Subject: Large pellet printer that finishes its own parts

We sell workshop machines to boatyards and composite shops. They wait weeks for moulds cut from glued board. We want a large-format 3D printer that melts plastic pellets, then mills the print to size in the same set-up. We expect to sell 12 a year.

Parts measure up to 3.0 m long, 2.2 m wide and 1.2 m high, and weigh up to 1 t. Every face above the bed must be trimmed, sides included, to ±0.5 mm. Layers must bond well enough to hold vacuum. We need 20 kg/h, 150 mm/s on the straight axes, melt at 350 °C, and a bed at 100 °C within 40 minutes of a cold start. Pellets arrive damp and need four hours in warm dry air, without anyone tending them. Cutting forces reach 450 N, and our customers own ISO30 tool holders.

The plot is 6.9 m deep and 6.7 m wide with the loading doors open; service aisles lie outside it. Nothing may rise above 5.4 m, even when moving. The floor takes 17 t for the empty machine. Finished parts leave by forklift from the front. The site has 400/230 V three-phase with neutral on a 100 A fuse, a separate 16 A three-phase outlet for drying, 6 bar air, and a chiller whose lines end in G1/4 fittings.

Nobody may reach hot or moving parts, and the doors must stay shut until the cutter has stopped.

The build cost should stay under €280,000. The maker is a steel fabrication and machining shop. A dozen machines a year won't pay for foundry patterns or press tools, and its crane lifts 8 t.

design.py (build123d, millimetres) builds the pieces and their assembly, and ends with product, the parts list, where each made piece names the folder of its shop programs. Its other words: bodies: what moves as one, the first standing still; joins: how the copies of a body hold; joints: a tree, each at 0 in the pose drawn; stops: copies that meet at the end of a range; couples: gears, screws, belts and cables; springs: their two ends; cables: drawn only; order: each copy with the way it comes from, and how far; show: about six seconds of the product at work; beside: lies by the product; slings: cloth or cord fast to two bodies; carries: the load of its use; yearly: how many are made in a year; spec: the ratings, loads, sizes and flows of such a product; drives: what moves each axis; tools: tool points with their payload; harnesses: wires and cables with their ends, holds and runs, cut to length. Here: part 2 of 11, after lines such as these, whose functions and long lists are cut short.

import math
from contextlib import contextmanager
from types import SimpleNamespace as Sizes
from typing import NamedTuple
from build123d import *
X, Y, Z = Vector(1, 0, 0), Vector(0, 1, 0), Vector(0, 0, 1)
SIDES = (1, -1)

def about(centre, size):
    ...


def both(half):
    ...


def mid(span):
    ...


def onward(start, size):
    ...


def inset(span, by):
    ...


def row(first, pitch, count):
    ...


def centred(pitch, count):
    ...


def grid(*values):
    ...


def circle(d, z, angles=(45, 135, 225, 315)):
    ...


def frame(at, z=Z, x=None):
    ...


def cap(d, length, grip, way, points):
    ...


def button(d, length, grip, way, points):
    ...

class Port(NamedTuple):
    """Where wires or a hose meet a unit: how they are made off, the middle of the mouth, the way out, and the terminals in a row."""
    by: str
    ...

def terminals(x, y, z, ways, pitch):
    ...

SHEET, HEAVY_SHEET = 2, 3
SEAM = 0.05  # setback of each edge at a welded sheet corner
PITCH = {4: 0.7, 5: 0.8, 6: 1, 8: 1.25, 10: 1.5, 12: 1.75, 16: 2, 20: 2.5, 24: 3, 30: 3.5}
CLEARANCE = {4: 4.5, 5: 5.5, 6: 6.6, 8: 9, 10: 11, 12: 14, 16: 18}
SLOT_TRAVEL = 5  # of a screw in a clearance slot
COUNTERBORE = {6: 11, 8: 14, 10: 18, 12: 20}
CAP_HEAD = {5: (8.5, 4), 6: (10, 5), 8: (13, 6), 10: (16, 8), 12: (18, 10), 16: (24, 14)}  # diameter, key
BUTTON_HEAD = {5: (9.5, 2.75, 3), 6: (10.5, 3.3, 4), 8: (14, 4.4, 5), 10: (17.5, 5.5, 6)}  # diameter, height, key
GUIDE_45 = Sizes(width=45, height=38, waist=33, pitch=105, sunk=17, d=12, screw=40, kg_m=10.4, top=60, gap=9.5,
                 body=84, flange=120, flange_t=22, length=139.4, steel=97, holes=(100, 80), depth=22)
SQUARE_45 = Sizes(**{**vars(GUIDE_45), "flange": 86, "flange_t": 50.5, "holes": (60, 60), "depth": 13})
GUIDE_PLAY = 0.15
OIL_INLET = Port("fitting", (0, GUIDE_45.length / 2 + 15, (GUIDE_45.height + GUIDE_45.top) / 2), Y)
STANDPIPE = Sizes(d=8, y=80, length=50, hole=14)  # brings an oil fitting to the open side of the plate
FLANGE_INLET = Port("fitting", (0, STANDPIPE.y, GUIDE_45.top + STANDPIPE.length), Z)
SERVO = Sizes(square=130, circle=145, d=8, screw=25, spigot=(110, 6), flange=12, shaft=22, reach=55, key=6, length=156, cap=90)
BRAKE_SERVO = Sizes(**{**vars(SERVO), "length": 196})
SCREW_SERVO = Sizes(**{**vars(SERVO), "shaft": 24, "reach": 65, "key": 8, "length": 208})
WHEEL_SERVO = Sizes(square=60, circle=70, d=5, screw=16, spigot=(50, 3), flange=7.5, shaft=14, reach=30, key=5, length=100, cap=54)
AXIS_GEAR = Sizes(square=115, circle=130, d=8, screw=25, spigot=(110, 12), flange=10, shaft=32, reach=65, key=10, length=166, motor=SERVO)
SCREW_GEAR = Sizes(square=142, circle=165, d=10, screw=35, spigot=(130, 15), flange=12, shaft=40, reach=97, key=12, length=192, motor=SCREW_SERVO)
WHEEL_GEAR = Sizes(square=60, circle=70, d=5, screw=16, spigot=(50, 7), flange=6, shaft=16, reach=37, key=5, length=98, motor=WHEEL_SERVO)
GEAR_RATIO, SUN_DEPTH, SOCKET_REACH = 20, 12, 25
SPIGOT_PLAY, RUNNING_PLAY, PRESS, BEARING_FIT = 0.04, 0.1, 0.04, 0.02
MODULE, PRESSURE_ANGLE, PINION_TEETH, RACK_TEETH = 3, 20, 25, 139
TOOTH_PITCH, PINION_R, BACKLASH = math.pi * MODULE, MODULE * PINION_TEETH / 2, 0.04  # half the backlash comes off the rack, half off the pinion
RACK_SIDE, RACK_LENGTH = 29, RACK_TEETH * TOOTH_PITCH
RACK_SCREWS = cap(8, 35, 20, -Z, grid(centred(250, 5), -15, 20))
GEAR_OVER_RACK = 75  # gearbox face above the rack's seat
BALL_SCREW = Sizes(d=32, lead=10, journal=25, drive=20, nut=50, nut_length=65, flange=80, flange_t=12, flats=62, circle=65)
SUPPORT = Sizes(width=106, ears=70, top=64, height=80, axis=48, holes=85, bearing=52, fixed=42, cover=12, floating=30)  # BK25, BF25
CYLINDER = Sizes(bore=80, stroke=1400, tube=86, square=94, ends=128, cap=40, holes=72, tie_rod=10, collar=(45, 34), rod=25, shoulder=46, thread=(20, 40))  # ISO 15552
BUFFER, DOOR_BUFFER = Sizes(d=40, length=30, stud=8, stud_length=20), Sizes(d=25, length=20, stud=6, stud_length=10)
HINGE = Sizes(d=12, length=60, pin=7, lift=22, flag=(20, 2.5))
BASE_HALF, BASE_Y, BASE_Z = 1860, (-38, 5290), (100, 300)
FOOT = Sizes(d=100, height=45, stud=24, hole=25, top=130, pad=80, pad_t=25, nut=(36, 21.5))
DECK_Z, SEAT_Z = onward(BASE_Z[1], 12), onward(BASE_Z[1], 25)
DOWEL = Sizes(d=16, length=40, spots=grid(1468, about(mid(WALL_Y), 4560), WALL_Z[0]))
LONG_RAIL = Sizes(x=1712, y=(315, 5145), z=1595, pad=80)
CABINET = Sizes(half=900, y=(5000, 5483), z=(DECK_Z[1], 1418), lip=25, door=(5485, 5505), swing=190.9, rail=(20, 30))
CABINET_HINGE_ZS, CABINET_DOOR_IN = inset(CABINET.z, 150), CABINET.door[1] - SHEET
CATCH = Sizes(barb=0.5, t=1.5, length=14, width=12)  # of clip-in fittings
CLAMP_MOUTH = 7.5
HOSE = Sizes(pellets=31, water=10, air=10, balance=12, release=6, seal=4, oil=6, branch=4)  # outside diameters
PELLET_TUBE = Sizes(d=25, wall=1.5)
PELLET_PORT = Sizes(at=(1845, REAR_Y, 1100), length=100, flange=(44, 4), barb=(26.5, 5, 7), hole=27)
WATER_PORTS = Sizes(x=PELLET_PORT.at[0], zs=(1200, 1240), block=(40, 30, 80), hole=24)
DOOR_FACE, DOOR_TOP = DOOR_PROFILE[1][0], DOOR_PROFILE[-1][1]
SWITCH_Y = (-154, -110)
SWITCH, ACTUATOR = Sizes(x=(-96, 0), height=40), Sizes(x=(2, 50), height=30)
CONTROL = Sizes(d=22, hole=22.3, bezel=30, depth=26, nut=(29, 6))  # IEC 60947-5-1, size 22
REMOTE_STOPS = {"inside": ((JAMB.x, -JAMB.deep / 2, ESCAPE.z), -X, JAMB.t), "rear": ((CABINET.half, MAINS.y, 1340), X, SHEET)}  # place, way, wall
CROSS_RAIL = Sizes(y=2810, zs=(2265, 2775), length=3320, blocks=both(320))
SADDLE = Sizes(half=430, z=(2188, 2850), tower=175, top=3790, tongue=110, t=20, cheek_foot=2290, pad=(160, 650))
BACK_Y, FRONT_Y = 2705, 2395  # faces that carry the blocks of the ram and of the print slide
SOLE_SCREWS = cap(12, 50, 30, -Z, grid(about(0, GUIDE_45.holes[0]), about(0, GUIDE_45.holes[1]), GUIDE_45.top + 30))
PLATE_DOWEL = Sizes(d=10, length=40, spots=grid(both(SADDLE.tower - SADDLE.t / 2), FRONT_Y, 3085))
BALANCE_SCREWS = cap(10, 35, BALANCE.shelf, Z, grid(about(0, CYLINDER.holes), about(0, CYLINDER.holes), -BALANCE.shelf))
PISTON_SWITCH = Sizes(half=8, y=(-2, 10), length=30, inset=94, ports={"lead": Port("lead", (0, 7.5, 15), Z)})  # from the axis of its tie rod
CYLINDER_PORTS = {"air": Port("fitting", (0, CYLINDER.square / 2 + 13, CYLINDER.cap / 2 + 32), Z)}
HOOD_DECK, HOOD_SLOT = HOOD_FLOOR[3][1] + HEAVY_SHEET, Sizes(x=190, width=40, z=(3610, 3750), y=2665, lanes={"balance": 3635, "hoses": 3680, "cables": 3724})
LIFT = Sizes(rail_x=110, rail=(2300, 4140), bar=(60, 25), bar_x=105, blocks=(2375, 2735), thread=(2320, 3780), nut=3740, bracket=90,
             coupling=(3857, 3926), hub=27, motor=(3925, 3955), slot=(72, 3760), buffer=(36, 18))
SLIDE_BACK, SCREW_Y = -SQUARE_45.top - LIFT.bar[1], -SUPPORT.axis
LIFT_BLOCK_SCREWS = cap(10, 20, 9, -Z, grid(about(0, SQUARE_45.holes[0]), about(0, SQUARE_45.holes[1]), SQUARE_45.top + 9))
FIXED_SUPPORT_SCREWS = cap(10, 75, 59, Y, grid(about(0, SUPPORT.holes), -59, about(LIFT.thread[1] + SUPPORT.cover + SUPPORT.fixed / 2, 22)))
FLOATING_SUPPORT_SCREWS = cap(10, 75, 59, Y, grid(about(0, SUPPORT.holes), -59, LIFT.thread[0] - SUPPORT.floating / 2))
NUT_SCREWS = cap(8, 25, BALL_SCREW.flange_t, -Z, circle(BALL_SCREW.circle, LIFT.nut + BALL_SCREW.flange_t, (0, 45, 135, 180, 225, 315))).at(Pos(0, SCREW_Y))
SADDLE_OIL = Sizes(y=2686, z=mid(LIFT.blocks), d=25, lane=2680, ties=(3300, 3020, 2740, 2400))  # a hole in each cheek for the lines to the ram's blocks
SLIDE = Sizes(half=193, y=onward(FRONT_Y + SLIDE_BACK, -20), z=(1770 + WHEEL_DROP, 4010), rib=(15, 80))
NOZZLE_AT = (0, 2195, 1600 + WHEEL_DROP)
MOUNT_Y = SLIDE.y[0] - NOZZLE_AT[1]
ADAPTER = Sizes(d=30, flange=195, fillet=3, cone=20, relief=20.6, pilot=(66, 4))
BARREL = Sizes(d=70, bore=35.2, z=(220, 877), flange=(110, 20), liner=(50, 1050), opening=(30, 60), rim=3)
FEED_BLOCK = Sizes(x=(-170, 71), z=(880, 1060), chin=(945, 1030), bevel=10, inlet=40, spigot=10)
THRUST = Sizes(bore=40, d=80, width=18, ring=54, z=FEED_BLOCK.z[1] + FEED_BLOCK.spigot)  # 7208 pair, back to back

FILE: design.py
LOCKNUT = Sizes(pitch=1.5, d=58, face=50, z=onward(THRUST.z + 2 * THRUST.width, 11), slot=(5, 6))
HOUSING = Sizes(z=(FEED_BLOCK.z[1], 1270), d=110, bore=68, flanges=(20, 30), corners=190)
SLEEVE = Sizes(d=60, z=(LOCKNUT.z[1], 1230), step=1170, key=(12, 8, 45), key_z=1142, set_screw=(8, 10))
HOPPER = Sizes(x=-125, d=88.9, wall=2, height=400, base=(90, 130, 20), lid=3)
LEVEL_SENSOR = Sizes(thread=(12, 1), reach=60, at=(0, -30), ports={"lead": Port("lead", (0, 0, 22), Z)})
ADAPTER_SCREWS = cap(8, 45, BARREL.z[0] - ADAPTER.flange, Z, circle(53, ADAPTER.flange, row(0, 60, 6)))
BARREL_SCREWS = cap(8, 45, BARREL.flange[1] + FEED_BLOCK.z[0] - BARREL.z[1], Z, circle(90, BARREL.z[1] - BARREL.flange[1], row(30, 60, 6)))
HOUSING_SCREWS = cap(10, 40, HOUSING.flanges[0], -Z, circle(SCREW_GEAR.circle, HOUSING.z[0] + HOUSING.flanges[0]))
FEED_BLOCK_SCREWS = cap(10, 35, 9, -Y, grid(both(50), MOUNT_Y + 9, inset(FEED_BLOCK.z, 50)))
HOPPER_SCREWS = cap(6, 30, HOPPER.base[2], -Z, grid(HOPPER.x, both(55), FEED_BLOCK.z[1] + HOPPER.base[2]))
WHEEL_PLATE = Sizes(x=(-90, 180), y=(-90, MOUNT_Y + 20), z=(140, SLIDE.z[0] - NOZZLE_AT[2]), radius=12, shoulder=130, pocket=(68, 8), floor=150)
WHEEL_PLATE_SCREWS = cap(8, 45, 30, Z, grid(row(-60, 105, 3), MOUNT_Y + 10, WHEEL_PLATE.z[0]))
SWIVEL = Sizes(bore=90, d=140, width=24, ring=106, z=WHEEL_PLATE.z[0] + 3)  # 6018
SWIVEL_SEAT, SWIVEL_JOURNAL = SWIVEL.d - PRESS, SWIVEL.bore + BEARING_FIT  # N7, m5
HUB = Sizes(bore=60, flange=122, z=(95, 113, 172))
CIRCLIP = Sizes(width=1.3, t=1, hub=(87.3, 97), seat=(133, 143))  # the groove's width; bore and outside of each ring
HUB_GROOVE, SEAT_GROOVE = onward(SWIVEL.z + SWIVEL.width, CIRCLIP.width), onward(SWIVEL.z, -CIRCLIP.width)
BELT = Sizes(pitch=5, teeth=(80, 24), centres=136, z=(116.5, 131.5), under=0.57, t=2, groove=(3.3, 2.1))  # HTD 5M, 550 long
PULLEY_Z = (HUB.z[1], 135)
TENSIONER = Sizes(at=(100, -39), d=36, z=(114, 134), core=24, throw=5, foot=108)
TENSIONER_SCREW = cap(8, 45, WHEEL_PLATE.z[0] - TENSIONER.foot, Z, [(-TENSIONER.throw, 0, TENSIONER.foot)])
WHEEL = Sizes(d=50, width=40, trail=55, axle=12, bush=(16, 15), flange=(22, 2), cheek=(22.2, 41), yoke=(-68, -30), roof=62, lift=8, radii=(3, 8.5), edge=2, lead=0.8, centre=1.5)
AXLE = Sizes(hole=WHEEL.axle, length=2 * WHEEL.cheek[1], knurl=12, play=0.05)  # e8 in the hot bushes
YOKE_PIN = Sizes(hole=10, length=95, knurl=12, play=RUNNING_PLAY, spots=grid(-40, both(31.5), HUB.z[0]))  # the play takes up the warm yoke's growth
YOKE_BUSH = Sizes(d=12, length=20)
KNURL_RISE = 0.08
PULLEY_SCREWS = cap(6, 30, HUB.z[1] - HUB.z[0], Z, circle(102, HUB.z[0], centred(110, 3)))  # their heads stand clear of the yoke
HEIGHT_BOLT = Sizes(x=-44, d=8, length=40, flats=13, head=5.3, nut=4, depth=15)  # sets the wheel from 0 to 4.5 under the cold nozzle
WHEEL_SPRING = Sizes(wire=1.6, d=12, coils=7, free=34, z=(65, HUB.z[0] - HEIGHT_BOLT.nut), pocket=16)  # 68 N on the bolt's head, 136 N when lifted

# ---- Drag chains: centre of the bend, way from the fixed to the moving run, way of the bend, lengths of these runs
CHAIN_TAB, CHAIN_Y = (40, 4), 3105
RAM_LANES = {"ram": 20, "ram hoses": -22}  # across its chain
CHAIN_TIE, TIE_BRIDGE = 60, (36, 24, 7)  # from a chain's end to the tie, which goes round its bracket's tongue or a welded bridge
GANTRY_CHAIN = Sizes(width=160, height=95, r=280, link=90, runs=(1487, 1557), lying=True, place=frame((1865, 1293, 1767.5), Z, -Y))
POWER_CHAIN = Sizes(width=170, height=60, r=125, link=66, runs=(690, 670), lying=True, place=frame((1040, CHAIN_Y, 3045), Z, X))
HOSE_CHAIN = Sizes(width=170, height=80, r=190, link=80, runs=(730, 755), lying=True, place=frame((-1125, CHAIN_Y, 3120), Z, -X))
SLIDE_CHAIN = Sizes(width=170, height=60, r=215, link=66, runs=(855, 855), lying=False, place=frame((290, 2480, 4555), -Y, Z))
RAM_CHAIN = Sizes(width=100, height=35, r=75, link=46, runs=(570, 753), lying=False, place=frame((-276.5, 2605, 3365), X, Z))
RAM_TIE_BACK = 276  # the lines leave their plugs and run straight up the post before they enter the chain

# ---- Dryer and bin
DRYER = Sizes(x=(2017, 2847), y=(4180, 5400), deck=935, lip=30, knee=(4500, 266), skid=(60, 40), toe=4150)
DRYER_X = mid(DRYER.x)
DRUM = Sizes(y=4580, r=310, top=1935, cone=1040, outlet=(50, 540))
SPINE = Sizes(half=202, y=4260, top=1915)
CLEAN_OUT = Sizes(half=SPINE.half, y=(4205, 4258), z=(1005, 1410), sight=(77, 170, 110), swing=121.3)
CLEAN_OUT_HINGE = (DRYER_X - CLEAN_OUT.half - HINGE.d / 2, (SPINE.y + CLEAN_OUT.y[1]) / 2)
LOADER = Sizes(y=4465, r=125, z=(55, 85, 202, 380), neck=40, box=130, flange=170)  # heights from the lid
LOADER_SPOUT = Sizes(d=76, length=150)  # ends the heap 125 under the return pipe
LOADER_PLACE = Pos(DRYER_X, LOADER.y, DRUM.top)
LOADER_SCREWS = button(6, 10, HEAVY_SHEET, -Z, grid(both(75), both(75), HEAVY_SHEET))
CASE = Sizes(y=(4620, 5350), top=1846, bevel=(5220, 1730))
SERVICE_PANEL = Sizes(x=(DRYER.x[0] + 180, DRYER.x[1] - 30), z=(940, 1700))
SERVICE_PANEL_SCREWS = button(5, 8, SHEET, -Y, grid(inset(SERVICE_PANEL.x, 12), CASE.y[1] + SHEET, inset(SERVICE_PANEL.z, 120)))
PILLAR = Sizes(y=(4625, 4935), x=2880, foot=940, top=1896, crown=(2765, 2832))
DISPLAY = Sizes(y=(4650, 4910), z=(1440, 1600), t=4, depth=28, rim=20, plug=90)
DISPLAY_PLACE = frame((PILLAR.x, mid(DISPLAY.y), mid(DISPLAY.z)), X, Y)
TOWER = Sizes(x=2745, y=5150, d=75, pole=100, tier=82)
FILTER = Sizes(ys=(4840, 5255), z=567, cover=(270, 14), can=(200, 150), knob=(70, 30),
               ports={name: Port("fitting", (85, y, -77), X) for name, y in (("in", 26), ("out", -26))})
FILTER_PLACES = [frame((DRYER.x[1], y, FILTER.z), X, Z) for y in FILTER.ys]
FILTER_SCREWS = button(6, 10, HEAVY_SHEET, Z, circle(236, -HEAVY_SHEET, row(0, 120, 3)))
DRYER_HATCH = Sizes(y=(4600, 4870), z=(100, 320))
DRYER_HATCH_SCREWS = button(5, 8, SHEET, -X, grid(DRYER.x[1] + SHEET, inset(DRYER_HATCH.y, 10), mid(DRYER_HATCH.z)))
BIN = Sizes(at=(2375, 3815, 0), height=695, rim=315, top=275, foot=222, wall=4)

# ---- Inside the dryer. The air goes round: hopper, strainer, cooler, filter, blower, desiccant rotor, heater, down pipe, diffuser.
PIPE = Sizes(d=38, wall=2, r=80, stub=60, socket=30, hose=44)
HOT_AIR_Z, RETURN_Z = 1740, (1650, 1790)
LINER = Sizes(r=268, foot=(40, 590), cone=1030, neck=145)  # the vessel inside the insulation
DRAIN = Sizes(thread=(47.803, 2.309), socket=56, hole=48.5, bore=40, head=(55, 5))  # G1 1/2
DIFFUSER, SPUN_R = Sizes(r=65, z=(750, 820), neck=20), 8
LANCE = Sizes(way=Vector(circle(2, 0, [132])[0]), foot=(30, 625), bend=925, knee=(180, PELLET_PORT.at[2]))
STRAINER = Sizes(d=80, length=100, wall=1, slot=(1.5, 80), slots=48)
COOLER = Sizes(d=110, cone=25, core=250, wall=2, passages=(4, 8, 11), thermostat=(20, 12), header=(-80, -45), ports={"out": Port("fitting", (0, 0, 330), Z)},
               water={name: Port("fitting", (-70, y, 290), Z) for name, y in (("flow", 0), ("return", -26))})  # passages: width, pitch, count
COOLER_TERMINALS = terminals(0, -COOLER.d / 2 - COOLER.thermostat[1], COOLER.core + 10, 2, 7)
DRYER_BACK = DRYER.y[1] + 2 * HEAVY_SHEET
DRYER_WATER = grid(2700, DRYER_BACK, about(780, WATER_PORTS.zs[1] - WATER_PORTS.zs[0]))  # the cooler's ports for the chiller
BLOWER_FEET = 205
BLOWER = Sizes(place=Pos(2380, 5030, DRYER.deck), screws=button(6, 10, HEAVY_SHEET, -Z, grid([-10, 73], about(0, BLOWER_FEET), HEAVY_SHEET)), ports={
    "in": Port("fitting", (140, -45, 39), X), "out": Port("fitting", (140, 45, 39), X), "motor": Port("lead", (30, 45, 218), Y)})
SHELF = Sizes(y=(4920, 5320), z=1260, lip=25, opening=((2560, 2830), (5030, 5300)))
ROTOR = Sizes(place=Pos(2380, 5100, SHELF.z), r=115, height=290, screws=button(6, 10, HEAVY_SHEET, -Z, grid(0, [-135, 190], HEAVY_SHEET)), ports={
    "in": Port("fitting", (140, -25, 60), X), "out": Port("fitting", (52, 30, 320), Z), "fresh": Port("fitting", (140, 155, 230), X),
    "supply": Port("lead", (-70, 0, 330), -X)})
AIR_HEATER = Sizes(place=frame((DRYER_X, DRUM.y + DRUM.r + PIPE.stub, HOT_AIR_Z), Y, -X), d=76, length=220, ports={
    "in": Port("fitting", (0, -70, 180), -Y), "supply": Port("lead", (45, 0, 245), X)})
VENTURI = Sizes(place=frame(Vector(DRYER_X, DRUM.y, LANCE.knee[1]) + LANCE.way * (DRUM.r + PIPE.stub), LANCE.way, Z),
                ports={"out": Port("fitting", (0, 0, 100), Z), "air": Port("fitting", (44, 0, 45), Z)})
POWER_UNIT = Sizes(place=Pos(2110, 5060, SHELF.z), size=(140, 220, 180), screws=button(5, 8, SHEET, -Z, grid(0, both(120), SHEET)), ports={
    "mains": Port("ferrule", (-20, 110, 100), Y, 5, 7.6), "blower": Port("ferrule", (40, 110, 60), Y, 4, 7.6),
    "earth": Port("ferrule", (-50, 110, 40), Y, 1, 7.6), "rotor": Port("ferrule", (20, 40, 180), Z, 5, 7.6),
    "heater": Port("ferrule", (20, 90, 180), Z, 8, 7.6), "signal": Port("pluggable 3.81 10", (0, -80, 180), Z, 10, 3.81),
    "vacuum": Port("ferrule", (40, 110, 140), Y, 4, 7.6), "loader": Port("pluggable 3.81 2", (0, -30, 180), Z, 2, 3.81)})
DRYER_GLAND = Sizes(at=(2090, CASE.y[1], SHELF.z + 100), d=11, gland=20)
DRYER_OUTLETS = {"Pellet": ((2155, CASE.y[1], LANCE.knee[1]), 40), "Air": ((2070, CASE.y[1], 1150), 20)}

# ---- Loading. A blower in the stand draws air through the loader's filter, and with it pellets from a lance in the bin.
# When it stops, they open the loader's flap and fall into the hopper; once the heap keeps the flap open, its reed switch calls for no more.
LOADER_HOSES = {"Pellet": Sizes(way=Vector(circle(2, 0, [138])[0]), z=250, hole=DRYER_OUTLETS["Pellet"][1], deck=Vector(2085, 4755, DRYER.deck), tie=(4600, 740)),
                "Vacuum": Sizes(way=Vector(circle(2, 0, [125])[0]), z=330, hole=55, deck=Vector(2085, 4830, DRYER.deck), tie=(5120, 740))}
LOADER_ENTRIES = {name: Vector(DRYER_X, LOADER.y, CASE.top) + line.way * 450 for name, line in LOADER_HOSES.items()}
LOADER_PORTS = {**{name: Port("fitting", tuple(line.way * (LOADER.r + 35) + Z * line.z), line.way) for name, line in LOADER_HOSES.items()},
                "switch": Port("lead", (-40, LOADER.box / 2, 20), Y)}
LOADER_FILTER = Sizes(z=(288, 290), pitch=12, slot=(1.5, 140), slots=13)
LOADER_OPENING = (2050, 2120), (4720, 4870)  # in the deck, for both hoses
LOADER_CABLE, VACUUM_CABLE = Vector(2290, 4915, CASE.top), Vector(2230, 5275, DRYER.deck)  # where they pass the case and the deck
CROSS_TUBE_YS = row(DRYER.y[1] - DRYER.skid[0] / 2, -BLOWER_FEET, 2)
VACUUM_BLOWER = Location((2560, mid(CROSS_TUBE_YS), DRYER.skid[1]), (0, 0, 180))
SUCTION = Sizes(off=180, turn=107, mouth=45, bend=790, reach=140, sleeve=(38, 1.5), foot=25, clip=(20, 3))  # off: from the bin's axis
SUCTION_PLACE = Location(BIN.at, (0, 0, SUCTION.turn)) * Pos(SUCTION.off, 0, 0)
SUCTION_PORTS = {"hose": Port("fitting", (SUCTION.reach, 0, SUCTION.bend), X)}

# ---- Earthing studs and cable tie mounts: place, way off the wall, way of the cable
EARTH_STUDS = {"cabinet": ((-660, 5230, CABINET.z[0] + SHEET), Z), "base": ((-570, 5200, DECK_Z[1]), Z), "dryer": ((2060, 5290, SHELF.z), Z),
               "left door": ((-720, CABINET_DOOR_IN, 540), -Y), "right door": ((680, CABINET_DOOR_IN, 540), -Y)}
TIE_MOUNTS = {"left door": ((-800, CABINET_DOOR_IN, 610), -Y, X), "right door": ((800, CABINET_DOOR_IN, 610), -Y, X),
              "cabinet": ((CABINET.half - SHEET, 5340, 390), -X, Y),
              "sliding door": ((SWITCH.x[0] - 44, mid(SWITCH_Y), DOOR_TOP - SHEET), -Z, X),
              "dryer": ((2560, 4980, CASE.top - SHEET), -Z, X), "loader": ((LOADER_CABLE.X, 4800, DRUM.top), Z, Y),
              **{f"{name} hose": ((DRYER.x[0] + HEAVY_SHEET, *line.tie), X, Y) for name, line in LOADER_HOSES.items()}}
TIE_HOLE = Sizes(d=8, pitch=16)  # in thick plates a tie passes two holes
CHEEK_TIES = [("motor", 2645, 2950, Z), ("window", 2670, 3440, Y), *[(name, HOOD_SLOT.y, z, Y) for name, z in HOOD_SLOT.lanes.items()],
              *[(z, SADDLE_OIL.lane, z, Z) for z in SADDLE_OIL.ties]]
TIE_HOLES = {"Print slide plate-1": {name: ((x, SLIDE.y[0], z), -Y, Z) for name, x, z in (
                 ("upper slide", 150, 3330), ("lower slide", 150, 2920), ("steering", 68, 2330), ("water", -150, 3150))},
             "Saddle front plate-1": {("front", side): ((side * 146, FRONT_Y, SADDLE_OIL.z), -Y, X) for side in SIDES},
             **{f"Saddle cheek-{k + 1}": {(name, side): ((side * SADDLE.tower, y, z), X * side, along) for name, y, z, along in CHEEK_TIES}
                for k, side in enumerate(SIDES)}}

# ---- Materials and finishes
S235, DC01, STAINLESS, ALUMINIUM = "mild steel S235", "steel DC01", "stainless steel 304", "aluminium 6061-T6"
LIGHT, DARK, BLACK, TEAL = "#d6d7d8 paint", "#4c4e66 paint", "#1c1c1e paint", "#3fb5a6 paint"
BLACK_PLASTIC, GREY_PLASTIC, PALE_PLASTIC = "#1e1e20 plastic", "#8b8e90 plastic", "#dcdcd6 plastic"


# ======================================================================================== Features
# Each of these adds to, or cuts from, the piece that is being built.

ADD, CUT = Mode.ADD, Mode.SUBTRACT


def block(xs, ys, zs, mode=ADD):
    with Locations((mid(xs), mid(ys), mid(zs))):
        Box(*(abs(span[1] - span[0]) for span in (xs, ys, zs)), mode=mode)


def rods(d, length, way, starts, mode=ADD):
    with Locations(*[frame(start, way) for start in starts]):
        Cylinder(d / 2, length, align=(Align.CENTER, Align.CENTER, Align.MIN), mode=mode)


def holes(d, depth, way, starts):
    rods(d, depth, way, starts, CUT)


def disc(d, zs, mode=ADD, at=(0, 0)):
    rods(d, zs[1] - zs[0], Z, [(*at, zs[0])], mode)


def prism(axis, span, corners, mode=ADD):
    """An outline, extruded. Corners are (y, z), (x, z) or (x, y), with a radius as third value."""
    with BuildSketch(Plane(axis * span[0], x_dir=Y if axis == X else X, z_dir=-Y if axis == Y else axis)) as outline:
        Polygon(*[corner[:2] for corner in corners], align=None)
        for u, v, *radius in corners:
            if radius:
                fillet(min(outline.vertices(), key=lambda p: math.hypot(p.X - u, p.Y - v)), radius[0])
    extrude(outline.sketch, span[1] - span[0], dir=axis, mode=mode)


def rounded(us, vs, *radius):
    return [(us[0], vs[0], *radius), (us[1], vs[0], *radius), (us[1], vs[1], *radius), (us[0], vs[1], *radius)]


def bevelled(us, vs, by):
    (u0, u1), (v0, v1) = us, vs
    return [(u0 + by, v0), (u1 - by, v0), (u1, v0 + by), (u1, v1 - by), (u1 - by, v1), (u0 + by, v1), (u0, v1 - by), (u0, v0 + by)]


def symmetric(half):
    return [*half, *[(-u, *rest) for u, *rest in reversed(half)]]


def hexagon(flats, zs, mode=ADD):
    prism(Z, zs, [p[:2] for p in circle(flats / math.cos(math.pi / 6), 0, row(0, 60, 6))], mode)


def tube(axis, span, us, vs, wall):
    """A rectangular hollow section."""
    prism(axis, span, rounded(us, vs, 2 * wall))
    prism(axis, span, rounded(inset(us, wall), inset(vs, wall), wall), CUT)


def turned(profile, mode=ADD, at=(0, 0)):
    """An outline of (radius, z), revolved about an upright axis."""
    with BuildSketch(Plane((*at, 0), x_dir=X, z_dir=-Y)) as outline:
        Polygon(*[corner[:2] for corner in profile], align=None)
        for r, z, *radius in profile:
            if radius:
                fillet(min(outline.vertices(), key=lambda p: math.hypot(p.X - r, p.Y - z)), radius[0])
    revolve(outline.sketch, Axis((*at, 0), Z), mode=mode)


def mitre(before, after, first, second):
    """How a corner moves when its two edges move by first and second along their normals, before and after."""
    c = before.dot(after)
    return (before * (first - c * second) + after * (second - c * first)) / (1 - c * c)


def sheet_section(path, t, r=None):
    """Sheet with bends of radius r or t. It lies to the left of the path, or to the right if t is negative."""
    points, r = [Vector(p) for p in path], r or abs(t)
    lefts = [Z.cross(b - a).normalized() for a, b in zip(points, points[1:])]
    near, far = [path[0]], [tuple(points[0] + lefts[0] * t)[:2]]
    for point, before, after in zip(points[1:], lefts, lefts[1:]):
        radii = (r + abs(t), r) if before.cross(after).Z * t > 0 else (r, r + abs(t))
        near.append((point.X, point.Y, radii[0]))
        far.append((*tuple(point + mitre(before, after, t, t))[:2], radii[1]))
    return [*near, path[-1], tuple(points[-1] + lefts[-1] * t)[:2], *reversed(far)]


def strip(axis, span, path, t):
    prism(axis, span, sheet_section(path, t))


def sides_of(facet):
    return list(zip(facet, facet[1:] + facet[:1]))


def normal_of(facet):
    return sum(((a - facet[0]).cross(b - facet[0]) for a, b in sides_of(facet)), Vector()).normalized()


def shared_edge(first, second):
    """The numbers of the edges along which two facets meet, and whether these run the same way."""
    for i, (a, b) in enumerate(sides_of(first)):
        along = (b - a).normalized()
        for j, ends in enumerate(sides_of(second)):
            start, end = ((p - a).dot(along) for p in ends)
            in_line = all((p - a).cross(along).length < 1e-4 for p in ends)
            if in_line and min(max(start, end), (b - a).length) - max(min(start, end), 0) > 1:
                return i, j, end > start


def folded(t, out, facets, take=None, r=None, relief=0):
    """Sheet folded to the given outer faces, the first of which looks toward out. Each facet is bent, with radius r or t,
    from the first earlier one that it meets; its other shared edges are seams. take: the facets of this piece.
    relief: how far the corners are cut back where two bends meet."""
    facets = [[Vector(p) for p in facet] for facet in facets]
    take, r = take or range(len(facets)), r or t
    if normal_of(facets[0]).dot(out) < 0:
        facets[0].reverse()
    setbacks, bends = [[0] * len(facet) for facet in facets], {}
    for child, facet in enumerate(facets):
        for parent in range(child):
            if not (meet := shared_edge(facets[parent], facet)):
                continue
            if meet[2]:
                facet.reverse()
            i, j, _ = shared_edge(facets[parent], facet)
            a, b = sides_of(facets[parent])[i]
            first, second = normal_of(facets[parent]), normal_of(facet)
            angle, convex = first.get_angle(second), first.cross(second).dot(b - a) > 0
            run = math.tan(math.radians(angle / 2))
            is_bend = parent in take and child in take and child not in bends
            if is_bend:
                bends[child] = parent, i, j, angle, convex
            setbacks[parent][i] = setbacks[child][j] = t * run * convex + (r * run if is_bend else SEAM)
    flats, ends = {}, [p for k, (_, _, j, _, _) in bends.items() for p in sides_of(facets[k])[j]]
    for k in take:
        ways = [(b - a).normalized() for a, b in sides_of(facets[k])]
        inward = [normal_of(facets[k]).cross(way) for way in ways]
        corners = [(p + mitre(inward[i - 1], inward[i], setbacks[k][i - 1], setbacks[k][i]), relief * (ends.count(p) > 1)) for i, p in enumerate(facets[k])]
        flats[k] = [(a + way * first, b - way * last) for way, ((a, first), (b, last)) in zip(ways, sides_of(corners))]
    for k in take:
        if k in bends:
            parent, i, j, angle, convex = bends[k]
            (a, b), up = flats[parent][i], normal_of(facets[parent])
            along = (b - a).normalized()
            end, start = ((p - a).dot(along) for p in flats[k][j])
            a, b = a + along * max(start, 0), a + along * min(end, (b - a).length)
            hinge = Axis(a - up * (r + t), along) if convex else Axis(a + up * r, -along)
            revolve(Face(Wire.make_polygon([a, b, b - up * t, a - up * t])), hinge, angle)
        outline = [p for p, following in sides_of([p for side in flats[k] for p in side]) if p != following]
        extrude(Face(Wire.make_polygon(outline)), t, dir=-normal_of(facets[k]))


def facet(axis, at, corners):
    """A face square to an axis, with corners as for prism()."""
    return [(at, u, v) if axis == X else (u, at, v) if axis == Y else (u, v, at) for u, v in corners]


def band(xs, start, end):
    """A face that runs along x, from one (y, z) to another."""
    return [(xs[0], *start), (xs[1], *start), (xs[1], *end), (xs[0], *end)]


def drill(screws, d, start, end):
    with Locations(*[frame(seat + way * start, way) for seat, way in screws.seats]):
        Cylinder(d / 2, end - start, align=(Align.CENTER, Align.CENTER, Align.MIN), mode=CUT)


def clear(*sets, sunk=0):
    """Clearance holes, with counterbores if the heads are sunk."""
    for screws in sets:
        drill(screws, CLEARANCE[screws.d], -1, screws.grip + 1)
        if sunk:
            drill(screws, COUNTERBORE[screws.d], -sunk, 0)


def slotted(screws):
    """Clearance slots along x, for a long row of screws."""
    for seat, way in screws.seats:
        with BuildSketch(Plane(seat - way, x_dir=X, z_dir=way)) as slot:
            SlotCenterToCenter(SLOT_TRAVEL, CLEARANCE[screws.d])
        extrude(slot.sketch, screws.grip + 2, dir=way, mode=CUT)


def tap_depth(screws):
    return screws.length - screws.grip + 3 * PITCH[screws.d]


def tap(*sets):
    for screws in sets:
        drill(screws, screws.d, screws.grip - 1, screws.grip + tap_depth(screws))


def tie_slots(at, way, along, t):
    """Two slots through a wall, which leave a bridge for a cable tie."""
    with Locations(frame(at, way, along)), Locations(*grid(0, both(4 + t), t / 2)):
        Box(10, max(t, 4), t + 2, mode=CUT)


def tie_holes(copy):
    for at, way, along in TIE_HOLES[copy].values():
        holes(TIE_HOLE.d, SADDLE.t, -way, [Vector(at) + way.cross(along) * off for off in about(0, TIE_HOLE.pitch)])


def stop_hole(name):
    at, way, wall = REMOTE_STOPS[name]
    holes(CONTROL.hole, wall, -way, [at])


def mouths(ports):
    """Wire entries and sockets."""
    for port in ports.values():
        if port.by == "ferrule":
            holes(min(0.65 * port.pitch, CLAMP_MOUTH), 8, -port.out, [Vector(port.at) + port.row * k for k in centred(port.pitch, port.ways)])
        elif port.ways or port.by == "RJ45":
            with Locations(frame(port.at, port.out, port.row)):
                Box(*((port.ways * port.pitch + 1.5, 11.5, 13) if port.ways else (12, 7, 27)), mode=CUT)


def push_in(port, hose, length):
    """A push-in fitting for a hose of this size, with its release collar."""
    rods(hose + 4, 2, -port.out, [port.at])
    rods(hose + 2, 3, -port.out, [port.at])
    rods(hose + 5, length - 3, -port.out, [Vector(port.at) - port.out * 3])
    holes(0.6 * hose, length - 1, -port.out, [port.at])


def clip_in(wide, high, depth, panel=SHEET):
    """A body under z = 0 that passes a cut-out of this size, with a sprung catch at top and bottom."""
    block(about(0, wide - 0.2), about(0, high - 0.2), (-depth, 0))
    catches(high, panel)


def catches(high, panel=SHEET):
    for side in SIDES:
        edge = side * (high / 2 - 0.1)
        block(about(0, CATCH.width + 2), onward(edge - side * CATCH.t, -side), (-CATCH.length, 0), CUT)
        prism(X, about(0, CATCH.width / 2), [(edge, -panel), (side * (high / 2 + CATCH.barb), -panel), (edge, -panel - 4)])


def pipe(points, size=PIPE):
    """Bent tube along straight lines."""
    with BuildLine() as path:
        FilletPolyline(*points, radius=PIPE.r)
    with BuildSketch(Plane(points[0], z_dir=Vector(points[1]) - points[0])) as section:
        Circle(size.d / 2)
        Circle(size.d / 2 - size.wall, mode=CUT)
    sweep(section.sketch, path.line)


def mirrored(part):
    with BuildPart() as twin:
        add(mirror(part, Plane.YZ, mode=Mode.PRIVATE))
    return twin.part


# ======================================================================================== Parts list

PIECES, PORTS = {}, {}


def title(make):
    return make.__name__.removeprefix("make_").replace("_", " ").capitalize()


def made(material, finish=LIGHT, ports=None, **more):
    def enter(make):
        PORTS[title(make)] = ports
        PIECES[title(make)] = {"folder": make.__name__.removeprefix("make_"), "material": material, "finish": finish, **more}
        return make
    return enter


def bought(name, grams, material="steel", finish="steel", ports=None, **more):
    def enter(make):
        PORTS[title(make)] = ports
        PIECES[title(make)] = {"bought": name, "material": material, "finish": finish, "grams": round(grams), **more}
        return make
    return enter


def standard(name, finish="zinc steel"):
    def enter(make):
        PIECES[title(make)] = {"bought": name, "finish": finish}
        return make
    return enter


def thread(male, d, pitch, start, end):
    return {"male": male, "d": d, "pitch": pitch, "from": [round(v, 3) for v in start], "to": [round(v, 3) for v in end]}


def tapped(screws):
    return [thread(False, screws.d, PITCH[screws.d], seat + way * screws.grip, seat + way * (screws.length + PITCH[screws.d]))
            for seat, way in screws.seats]


def stud(d, pitch, length):
    return [thread(True, d, pitch, (0, 0, 0), (0, 0, -length))]


# ======================================================================================== Standard parts

def make_cap_screw(d, length):
    head, key = CAP_HEAD[d]
    with BuildPart() as screw:
        turned([(0, -length), (d / 2 - 0.6, -length), (d / 2, 0.6 - length), (d / 2, 0), (head / 2, 0),
                (head / 2, 0.9 * d), (head / 2 - 0.1 * d, d), (0, d)])
        hexagon(key, (0.45 * d, d), CUT)
    return screw.part


def make_button_screw(d, length):
    head, height, key = BUTTON_HEAD[d]
    with BuildPart() as screw:
        turned([(0, -length), (d / 2 - 0.6, -length), (d / 2, 0.6 - length), (d / 2, 0), (head / 2, 0),
                (head / 2, 0.2 * height), (0.39 * head, 0.65 * height), (0.23 * head, height), (0, height)])
        hexagon(key, (0.4 * height, height), CUT)
    return screw.part


def nut(d, flats, height):
    with BuildPart() as part:
        hexagon(flats, (0, height))
        bevel = min(0.1 * flats, 0.5 * height)
        turned([(d / 2, 0), (flats / 2, 0), (flats / 2 + bevel, 0.8 * bevel), (flats / 2 + bevel, height - 0.8 * bevel),
                (flats / 2, height), (d / 2, height)], Mode.INTERSECT)
    return part.part


def ring(bore, d, zs):
    with BuildPart() as part:
        disc(d, zs)
        disc(bore, zs, CUT)
    return part.part


def pellet_tube(zs):
    """Takes a pellet hose of bore 25."""
    return ring(PELLET_TUBE.d - 2 * PELLET_TUBE.wall, PELLET_TUBE.d, zs)


def dowel(sizes):
    with BuildPart() as pin:
        disc(sizes.d, (0, sizes.length))
        chamfer(pin.edges().filter_by(GeomType.CIRCLE), sizes.d / 10)
    return pin.part


@standard(f"ISO2338 {DOWEL.d}x{DOWEL.length}", "steel")
def make_wall_dowel():
    return dowel(DOWEL)


@standard(f"ISO2338 {PLATE_DOWEL.d}x{PLATE_DOWEL.length}", "steel")
def make_saddle_dowel():
    return dowel(PLATE_DOWEL)


@standard("ISO4035 M20x1.5")
def make_rod_nut():
    return nut(CYLINDER.thread[0], 30, 10)


@bought("levelling foot M24 with locknut, plate 100, 30 kN", 2700, finish="blackened steel",
        threads=[thread(True, FOOT.stud, PITCH[FOOT.stud], (0, 0, BASE_Z[0] - FOOT.pad_t), (0, 0, FOOT.top))])
def make_levelling_foot():
    with BuildPart() as foot:
        turned([(0, 0), (FOOT.d / 2, 0, 3), (FOOT.d / 2, FOOT.height - 10, 6), (FOOT.stud, FOOT.height),
                (FOOT.stud / 2, FOOT.height), (FOOT.stud / 2, FOOT.top), (0, FOOT.top)])
        hexagon(FOOT.nut[0], onward(BASE_Z[0] - FOOT.pad_t, -FOOT.nut[1]))
    return foot.part


def stud_buffer(sizes):
    with BuildPart() as buffer:
        turned([(0, 0), (sizes.d / 2, 0), (sizes.d / 2, sizes.length, sizes.d // 8), (0, sizes.length)])
        disc(sizes.stud, (-sizes.stud_length, 0))
    return buffer.part


@bought("polyurethane buffer 40 x 30, 850 N/mm, with stud M8", 70, "rubber PU", "black rubber", threads=stud(BUFFER.stud, PITCH[BUFFER.stud], BUFFER.stud_length))
def make_buffer():
    """Takes the saddle's 18 J in 12 with the drive pushing at its rated force, and in 19 at its peak."""
    return stud_buffer(BUFFER)


RIGHT_HINGE_NAME, LEFT_HINGE_NAME = (f"weld-on lift-off flag hinge, barrel 12, 60 long, {hand} hand" for hand in ("right", "left"))


def hinge_half(side):
    """The lower half (-1) has the pin and the frame's flag, the upper half (1) the socket and the door's flag."""
    zs = onward(0, side * HINGE.length / 2)
    with BuildPart() as half:
        disc(HINGE.d, zs)
        block(onward(-HINGE.d / 2, HINGE.flag[1]), onward(0, side * HINGE.flag[0]), zs)
        if side < 0:
            turned([(0, 0), (HINGE.pin / 2, 0), (HINGE.pin / 2, HINGE.lift, 1), (0, HINGE.lift)])
        else:
            disc(HINGE.pin + RUNNING_PLAY, (0, HINGE.lift + 1), CUT)
    return half.part


@bought(RIGHT_HINGE_NAME, 46, S235, LIGHT)
def make_right_hinge_pin():
    return hinge_half(-1)


@bought(RIGHT_HINGE_NAME, 32, S235, LIGHT)
def make_right_hinge_socket():
    return hinge_half(1)


@bought(LEFT_HINGE_NAME, 46, S235, LIGHT)
def make_left_hinge_pin():
    return mirrored(hinge_half(-1))


@bought(LEFT_HINGE_NAME, 32, S235, LIGHT)
def make_left_hinge_socket():
    return mirrored(hinge_half(1))


# ======================================================================================== Guides

GUIDE_45_NAME, SQUARE_45_NAME = (f"profile rail guide, size 45, with {kind} blocks, wipers and oil fittings" for kind in ("flange", "low square"))
LONG_RAIL_LENGTH, LIFT_RAIL_LENGTH = LONG_RAIL.y[1] - LONG_RAIL.y[0], LIFT.rail[1] - LIFT.rail[0]


def rail_section(guide, play=0):
    wide, waist, h = guide.width / 2 + play, guide.waist / 2 + play, guide.height
    return symmetric([(wide, 0), (wide, 0.45 * h), (waist, 0.58 * h), (waist, 0.68 * h), (wide, 0.8 * h), (wide, h + play)])


def rail_screws(guide, length):
    grip = guide.height - guide.sunk
    return cap(guide.d, guide.screw, grip, -Z, grid(0, centred(guide.pitch, length // guide.pitch), grip))


def rail(guide, length):
    with BuildPart() as part:
        prism(Y, about(0, length), rail_section(guide))
        clear(rail_screws(guide, length), sunk=guide.sunk)
    return part.part


def guide_block(guide, screws, port):
    with BuildPart() as part:
        block(about(0, guide.body), about(0, guide.length), (guide.gap, guide.top - 1))  # end caps with wipers
        block(about(0, guide.flange), about(0, guide.steel), onward(guide.top, -guide.flange_t))
        prism(Y, about(0, guide.length), rail_section(guide, GUIDE_PLAY), CUT)
        drill(screws, screws.d, screws.grip, screws.grip + guide.depth)
        if port is FLANGE_INLET:
            rods(STANDPIPE.d + 2, 16, -Y, [OIL_INLET.at])
            rods(STANDPIPE.d, port.at[2] - OIL_INLET.at[2], -Z, [port.at])
        push_in(port, HOSE.branch, 15)
    return part.part


def standpipe_holes(blocks):
    with Locations(*[place * Pos(FLANGE_INLET.at) for place in blocks]):
        Cylinder(STANDPIPE.hole / 2, 2 * STANDPIPE.length, mode=CUT)


@bought(GUIDE_45_NAME, GUIDE_45.kg_m * LONG_RAIL_LENGTH)
def make_long_rail():
    return rail(GUIDE_45, LONG_RAIL_LENGTH)


@bought(GUIDE_45_NAME, GUIDE_45.kg_m * CROSS_RAIL.length)
def make_cross_rail():
    return rail(GUIDE_45, CROSS_RAIL.length)

@bought(GUIDE_45_NAME, 2790, ports={"oil": FLANGE_INLET}, threads=tapped(SOLE_SCREWS))
def make_flange_block():
    return guide_block(GUIDE_45, SOLE_SCREWS, FLANGE_INLET)


@bought(SQUARE_45_NAME, SQUARE_45.kg_m * LIFT_RAIL_LENGTH)
def make_lift_rail():
    return rail(SQUARE_45, LIFT_RAIL_LENGTH)


@bought(SQUARE_45_NAME, 2080, ports={"oil": OIL_INLET}, threads=tapped(LIFT_BLOCK_SCREWS))
def make_square_block():
    return guide_block(SQUARE_45, LIFT_BLOCK_SCREWS, OIL_INLET)


# ======================================================================================== Motors and gearing
# The mounting face is z = 0, and the shaft points down.

def flange_screws(unit):
    return cap(unit.d, unit.screw, unit.flange, -Z, circle(unit.circle, unit.flange))


def motor_screws(gear):
    return flange_screws(gear.motor).at(Pos(0, 0, gear.length))


def seat_for(unit, place, depth):
    """The spigot bore and tapped holes that take a motor or gearbox."""
    holes(unit.spigot[0], depth, -Plane(place).z_dir, [place.position])
    tap(flange_screws(unit).at(place))


def keyed_shaft(unit, top):
    """The output shaft with its DIN 6885 key."""
    turned([(0, -unit.reach), (unit.shaft / 2 - 1, -unit.reach), (unit.shaft / 2, 1 - unit.reach), (unit.shaft / 2, top), (0, top)])
    block((0, unit.shaft / 2 + 0.3 * unit.key), about(0, unit.key), (2 - unit.reach, -0.3 * unit.reach))


def keyway_reach(d, key):
    return d / 2 + 0.3 * key + 0.2


def keyed_bore(d, key, zs):
    disc(d, zs, CUT)
    block((0, keyway_reach(d, key)), about(0, key), zs, CUT)


def flange(unit):
    prism(Z, (0, unit.flange), rounded(about(0, unit.square), about(0, unit.square), 0.05 * unit.square))
    disc(unit.spigot[0] - SPIGOT_PLAY, (-unit.spigot[1], 0))
    clear(flange_screws(unit))


def rotor_room(unit):
    return 0.5 * unit.square, (0.1 * unit.length, 0.3 * unit.length)


def bore_for_rotor(unit):
    d, zs = rotor_room(unit)
    disc(unit.shaft + RUNNING_PLAY, (-unit.spigot[1], zs[0]), CUT)
    disc(d + RUNNING_PLAY, inset(zs, -RUNNING_PLAY), CUT)


def rotor(unit):
    with BuildPart() as part:
        d, zs = rotor_room(unit)
        keyed_shaft(unit, zs[0])
        disc(d, zs)
        if hasattr(unit, "motor"):  # a gearbox's carrier takes the sun wheel
            disc(unit.motor.shaft + RUNNING_PLAY, onward(zs[1], -SUN_DEPTH), CUT)
    return part.part


def servo_socket(motor):
    """One angled socket takes power, brake and encoder. It is turned the way that its cable comes from."""
    way, small = X if motor is BRAKE_SERVO else Z if motor in (SCREW_SERVO, WHEEL_SERVO) else -Z, motor is WHEEL_SERVO
    return {"socket": Port("M17 8" if small else "M23 8", tuple(way * SOCKET_REACH + (0, motor.square / 2 + (16 if small else 22), 0.6 * motor.length)), way, row=Y)}


def servo_case(motor):
    side, stator = about(0, motor.square), 0.76 * motor.length
    with BuildPart() as case:
        flange(motor)
        prism(Z, (motor.flange, stator), bevelled(side, side, 0.31 * motor.square))
        turned([(0, stator), (motor.cap / 2, stator), (motor.cap / 2, motor.length, 4), (0, motor.length)])  # encoder
        port = servo_socket(motor)["socket"]
        d, knee = int(port.by[1:3]), 0.6 * motor.length
        block(about(0, d + 2), (0, port.at[1] + d / 2 + 1), about(knee, d + 2))
        rods(d, SOCKET_REACH, -port.out, [port.at])
        bore_for_rotor(motor)
    return case.part


def hub_room(gear):
    return 2 * gear.motor.shaft, (gear.length - gear.motor.reach - 4, gear.length - gear.motor.spigot[1] - 4)


def gear_housing(gear):
    motor, (hub, hub_zs) = gear.motor, hub_room(gear)
    with BuildPart() as housing:
        flange(gear)
        disc(gear.square - 3, (gear.flange, gear.length - 3 * motor.d))
        prism(Z, onward(gear.length, -3 * motor.d), rounded(about(0, motor.square), about(0, motor.square), 0.05 * motor.square))
        seat_for(motor, Pos(0, 0, gear.length), motor.spigot[1] + 1)
        disc(hub + RUNNING_PLAY, inset(hub_zs, -RUNNING_PLAY), CUT)
        disc(0.8 * hub, (rotor_room(gear)[1][1], gear.length), CUT)
        bore_for_rotor(gear)
    return housing.part


def gear_hub(gear):
    with BuildPart() as hub:
        d, zs = hub_room(gear)
        disc(d, zs)
        disc(gear.motor.shaft, (rotor_room(gear)[1][1] - SUN_DEPTH + 1, zs[0]))  # the sun wheel's shaft
        keyed_bore(gear.motor.shaft, gear.motor.key, onward(gear.length, -gear.motor.reach))
    return hub.part


AXIS_SERVO_NAME = "AC servo motor, flange 130, 400 V 1.5 kW, 7.16 N m, 2000 r/min, absolute encoder"
LIFT_SERVO_NAME = "AC servo motor with 24 V brake, flange 130, 400 V 1.5 kW, 7.16 N m, 2000 r/min, absolute encoder"
SCREW_SERVO_NAME = "AC servo motor, flange 130, 400 V 3 kW, 14.3 N m, 2000 r/min"
WHEEL_SERVO_NAME = "AC servo motor, flange 60, 400 V 400 W, 1.27 N m, 3000 r/min"
AXIS_GEAR_NAME, SCREW_GEAR_NAME, WHEEL_GEAR_NAME = (
    f"planetary gearbox, square flange {gear.square}, ratio {GEAR_RATIO}, keyed input" for gear in (AXIS_GEAR, SCREW_GEAR, WHEEL_GEAR))


@bought(AXIS_SERVO_NAME, 5500, "aluminium", BLACK, servo_socket(SERVO))
def make_axis_motor():
    return servo_case(SERVO)


@bought(AXIS_SERVO_NAME, 1020)
def make_axis_motor_shaft():
    return rotor(SERVO)


@bought(LIFT_SERVO_NAME, 7100, "aluminium", BLACK, servo_socket(BRAKE_SERVO))
def make_lift_motor():
    return servo_case(BRAKE_SERVO)


@bought(LIFT_SERVO_NAME, 1200)
def make_lift_motor_shaft():
    return rotor(BRAKE_SERVO)


@bought(SCREW_SERVO_NAME, 9300, "aluminium", BLACK, servo_socket(SCREW_SERVO))
def make_extruder_motor():
    return servo_case(SCREW_SERVO)


@bought(SCREW_SERVO_NAME, 1370)
def make_extruder_motor_shaft():
    return rotor(SCREW_SERVO)


@bought(WHEEL_SERVO_NAME, 1130, "aluminium", BLACK, servo_socket(WHEEL_SERVO))
def make_steering_motor():
    return servo_case(WHEEL_SERVO)


@bought(WHEEL_SERVO_NAME, 170)
def make_steering_motor_shaft():
    return rotor(WHEEL_SERVO)


@bought(AXIS_GEAR_NAME, 7250, threads=tapped(motor_screws(AXIS_GEAR)))
def make_axis_gearbox():
    return gear_housing(AXIS_GEAR)


@bought(AXIS_GEAR_NAME, 1200)
def make_axis_gearbox_shaft():
    return rotor(AXIS_GEAR)


@bought(AXIS_GEAR_NAME, 500)
def make_axis_gearbox_hub():
    return gear_hub(AXIS_GEAR)


@bought(SCREW_GEAR_NAME, 13600, threads=tapped(motor_screws(SCREW_GEAR)))
def make_extruder_gearbox():
    return gear_housing(SCREW_GEAR)


@bought(SCREW_GEAR_NAME, 2300)
def make_extruder_gearbox_shaft():
    return rotor(SCREW_GEAR)


@bought(SCREW_GEAR_NAME, 620)
def make_extruder_gearbox_hub():
    return gear_hub(SCREW_GEAR)


@bought(WHEEL_GEAR_NAME, 1200, threads=tapped(motor_screws(WHEEL_GEAR)))
def make_steering_gearbox():
    return gear_housing(WHEEL_GEAR)


@bought(WHEEL_GEAR_NAME, 180)
def make_steering_gearbox_shaft():
    return rotor(WHEEL_GEAR)


@bought(WHEEL_GEAR_NAME, 92)
def make_steering_gearbox_hub():
    return gear_hub(WHEEL_GEAR)


RACK_NAME = "rack and pinion set, module 3, 25 teeth, hardened and ground"


@bought(RACK_NAME, 7500)
def make_rack():
    lean, half = math.tan(math.radians(PRESSURE_ANGLE)), TOOTH_PITCH / 4 - BACKLASH / 4
    flank = [(half - y * lean, y) for y in (-1.25 * MODULE, MODULE)]
    teeth = [(x + u, y) for x in reversed(centred(TOOTH_PITCH, RACK_TEETH)) for u, y in symmetric(flank)]
    end = [(RACK_LENGTH / 2, MODULE - RACK_SIDE), (RACK_LENGTH / 2, -1.25 * MODULE)]
    with BuildPart() as rack:
        prism(Z, (0, RACK_SIDE), end + teeth + symmetric(end)[2:])
        clear(RACK_SCREWS, sunk=RACK_SIDE - RACK_SCREWS.grip)
    return rack.part


def spur_gear(teeth, zs):
    pressure, pitch_r = math.radians(PRESSURE_ANGLE), MODULE * teeth / 2
    base, root, tip = pitch_r * math.cos(pressure), pitch_r - 1.25 * MODULE, pitch_r + MODULE

    def flank(r, side):
        roll = math.acos(min(base / r, 1))
        angle = (TOOTH_PITCH / 4 - BACKLASH / 4) / pitch_r + math.tan(pressure) - pressure - math.tan(roll) + roll
        return r * math.cos(angle), side * r * math.sin(angle)

    with BuildPart() as gear:
        with BuildSketch(mode=Mode.PRIVATE) as tooth:
            with BuildLine():
                for side in SIDES:
                    ThreePointArc(*[flank(r, side) for r in (base, pitch_r, tip)])
                Line(flank(tip, 1), flank(tip, -1))
                Polyline(flank(base, 1), flank(root - 1, 1), flank(root - 1, -1), flank(base, -1))
            make_face()
        with BuildSketch(Plane.XY.offset(zs[0])):
            Circle(root)
            with PolarLocations(0, teeth):
                add(tooth.sketch)
        extrude(amount=zs[1] - zs[0])
    return gear.part


@bought(RACK_NAME, 1020)
def make_pinion():
    """Keyed and shrunk on the gearbox shaft; z = 0 is the gearbox's face."""
    with BuildPart() as pinion:
        add(spur_gear(PINION_TEETH, onward(-GEAR_OVER_RACK, RACK_SIDE)))
        disc(52, onward(RACK_SIDE - GEAR_OVER_RACK, 14))
        keyed_bore(AXIS_GEAR.shaft - PRESS, AXIS_GEAR.key, (-GEAR_OVER_RACK, 0))
    return pinion.part


BALL_SCREW_NAME = "ball screw 32 x 10 with flanged nut, ends machined for BK25 and BF25"
FIXED_SUPPORT_NAME, FLOATING_SUPPORT_NAME = "screw support unit BK25 with locknut", "screw support unit BF25"
SCREW_AXIS = (0, SCREW_Y)
FIXED_BEARING_Z = onward(LIFT.thread[1] + SUPPORT.cover, 30)
FLOATING_BEARING_Z = about(LIFT.thread[0] - SUPPORT.floating / 2, 15)


@bought(BALL_SCREW_NAME, 9500)
def make_ball_screw():
    top = LIFT.coupling[0] + LIFT.hub
    with BuildPart() as screw:
        disc(BALL_SCREW.d, LIFT.thread, at=SCREW_AXIS)
        disc(BALL_SCREW.journal, (FLOATING_BEARING_Z[0] - 4, top - 30), at=SCREW_AXIS)
        disc(BALL_SCREW.drive, (top - 30, top), at=SCREW_AXIS)
        block((0, BALL_SCREW.drive / 2 + 0.3 * SERVO.key), about(SCREW_Y, SERVO.key), (top - 24, top - 2))
    return screw.part


@bought(BALL_SCREW_NAME, 827)
def make_ball_nut():
    with BuildPart() as part:
        disc(BALL_SCREW.flange, onward(LIFT.nut, BALL_SCREW.flange_t), at=SCREW_AXIS)
        block(about(0, BALL_SCREW.flange), about(SCREW_Y, BALL_SCREW.flats), onward(LIFT.nut, BALL_SCREW.flange_t), Mode.INTERSECT)
        disc(BALL_SCREW.nut - SPIGOT_PLAY, onward(LIFT.nut, -BALL_SCREW.nut_length), at=SCREW_AXIS)
        disc(BALL_SCREW.d + RUNNING_PLAY, LIFT.thread, CUT, SCREW_AXIS)
        clear(NUT_SCREWS)
        (x, y, z), = circle(BALL_SCREW.circle, LIFT.nut + BALL_SCREW.flange_t, [-22.5])  # grease nipple, reached through the slide's slot
        turned([(0, z), (4, z), (4, z + 3), (2.4, z + 3), (2.4, z + 5), (3.25, z + 6.5), (2, z + 9), (0, z + 9)], at=(x, SCREW_Y + y))
    return part.part


def screw_support(zs, bearing_zs, screws, cover=0):
    with BuildPart() as support:
        block(about(0, SUPPORT.width), (-SUPPORT.ears, 0), zs)
        block(about(0, SUPPORT.top), onward(-SUPPORT.height, SUPPORT.top), (zs[0] - cover, zs[1]))
        disc(SUPPORT.bearing - 12, (zs[0] - cover, zs[1]), CUT, SCREW_AXIS)
        disc(SUPPORT.bearing + RUNNING_PLAY, inset(bearing_zs, -RUNNING_PLAY), CUT, SCREW_AXIS)
        clear(screws, sunk=SUPPORT.ears - screws.grip)
    return support.part


@bought(FIXED_SUPPORT_NAME, 1800, finish="blackened steel")
def make_fixed_support():
    return screw_support(onward(FIXED_BEARING_Z[0], SUPPORT.fixed), FIXED_BEARING_Z, FIXED_SUPPORT_SCREWS, SUPPORT.cover)


@bought(FIXED_SUPPORT_NAME, 500)
def make_fixed_support_bearing():
    with BuildPart() as bearing:
        disc(SUPPORT.bearing, FIXED_BEARING_Z, at=SCREW_AXIS)
        disc(SUPPORT.bearing - 14, onward(LIFT.thread[1], 70), at=SCREW_AXIS)  # spacers and locknut
        disc(BALL_SCREW.journal, LIFT.rail, CUT, SCREW_AXIS)
    return bearing.part


@bought(FLOATING_SUPPORT_NAME, 1272, finish="blackened steel")
def make_floating_support():
    return screw_support(onward(LIFT.thread[0], -SUPPORT.floating), FLOATING_BEARING_Z, FLOATING_SUPPORT_SCREWS)


@bought(FLOATING_SUPPORT_NAME, 134)
def make_floating_support_bearing():
    with BuildPart() as bearing:
        disc(SUPPORT.bearing, FLOATING_BEARING_Z, at=SCREW_AXIS)
        disc(BALL_SCREW.journal, FLOATING_BEARING_Z, CUT, SCREW_AXIS)
    return bearing.part


@bought("polyurethane end-stop ring 36 x 50 x 18", 20, "rubber", "black rubber")
def make_lift_buffer():
    return ring(LIFT.buffer[0], BALL_SCREW.nut, (0, LIFT.buffer[1]))


@bought("backlash-free jaw coupling 55 x 69, keyed bores 20 and 22, 60 N m", 380, "aluminium", "aluminium")
def make_coupling():
    with BuildPart() as coupling:
        disc(55, LIFT.coupling)
        keyed_bore(BALL_SCREW.drive, SERVO.key, onward(LIFT.coupling[0], LIFT.hub))
        keyed_bore(SERVO.shaft, SERVO.key, onward(LIFT.motor[1], -SERVO.reach))
    return coupling.part


CYLINDER_NAME = "pneumatic balance cylinder with tie rods, ISO 15552, bore 80, stroke 1400, ports G3/8 with pipe-break valve and silencer"
CYLINDER_LENGTH = CYLINDER.ends + CYLINDER.stroke


@bought(CYLINDER_NAME, 11500, "aluminium", "aluminium", CYLINDER_PORTS, threads=tapped(BALANCE_SCREWS))
def make_balance_cylinder():
    with BuildPart() as cylinder:
        disc(CYLINDER.tube, (0, CYLINDER_LENGTH))
        rods(CYLINDER.tie_rod, CYLINDER_LENGTH, Z, grid(about(0, CYLINDER.holes), about(0, CYLINDER.holes), 0))
        for zs in ((0, CYLINDER.cap), onward(CYLINDER_LENGTH, -CYLINDER.cap)):
            prism(Z, zs, rounded(about(0, CYLINDER.square), about(0, CYLINDER.square), 10))
        disc(CYLINDER.collar[0] - RUNNING_PLAY, (-CYLINDER.collar[1], 0))
        disc(CYLINDER.bore, inset((0, CYLINDER_LENGTH), CYLINDER.cap), CUT)
        disc(CYLINDER.rod + RUNNING_PLAY, (-CYLINDER.collar[1], CYLINDER.cap), CUT)
        face, ends, port = CYLINDER.square / 2, inset((0, CYLINDER_LENGTH), CYLINDER.cap / 2), CYLINDER_PORTS["air"]
        rods(22, 24, Y, grid(0, face, ends))  # air comes in under the piston; the room above it breathes through the silencer
        push_in(port, HOSE.balance, port.at[2] - ends[0])
        for end, way, out in zip(ends, (Z, -Z), (18, 24)):
            holes(9, 22 + out, -Y, [(0, face + out, end)])
            holes(8, CYLINDER.cap / 2, way, [(0, 30, end)])
        tap(BALANCE_SCREWS)
    return cylinder.part


@bought(CYLINDER_NAME, 6400, finish="chrome", threads=stud(CYLINDER.thread[0], 1.5, CYLINDER.thread[1]))
def make_balance_rod():
    top = CYLINDER.shoulder + CYLINDER_LENGTH - CYLINDER.cap
    with BuildPart() as rod:
        disc(CYLINDER.thread[0], (-CYLINDER.thread[1], 0))
        disc(CYLINDER.rod, (0, top))
        disc(CYLINDER.bore - RUNNING_PLAY, onward(top, 2 * CYLINDER.cap - CYLINDER.ends))
    return rod.part


@bought("magnetic limit sensor for a cylinder's tie rod, clamp-on, break contact, 24 V, with lead", 15, "PA6", BLACK_PLASTIC, PISTON_SWITCH.ports)
def make_slide_limit_sensor():
    """The piston reaches it just past the end of a vertical axis's range"""
    with BuildPart() as sensor:
        block(both(PISTON_SWITCH.half), PISTON_SWITCH.y, about(0, PISTON_SWITCH.length))
        with BuildSketch(), Locations((0, -CYLINDER.tie_rod / 2)):
            SlotCenterToCenter(CYLINDER.tie_rod, CYLINDER.tie_rod, rotation=90)
        extrude(amount=PISTON_SWITCH.length, both=True, mode=CUT)
    return sensor.part
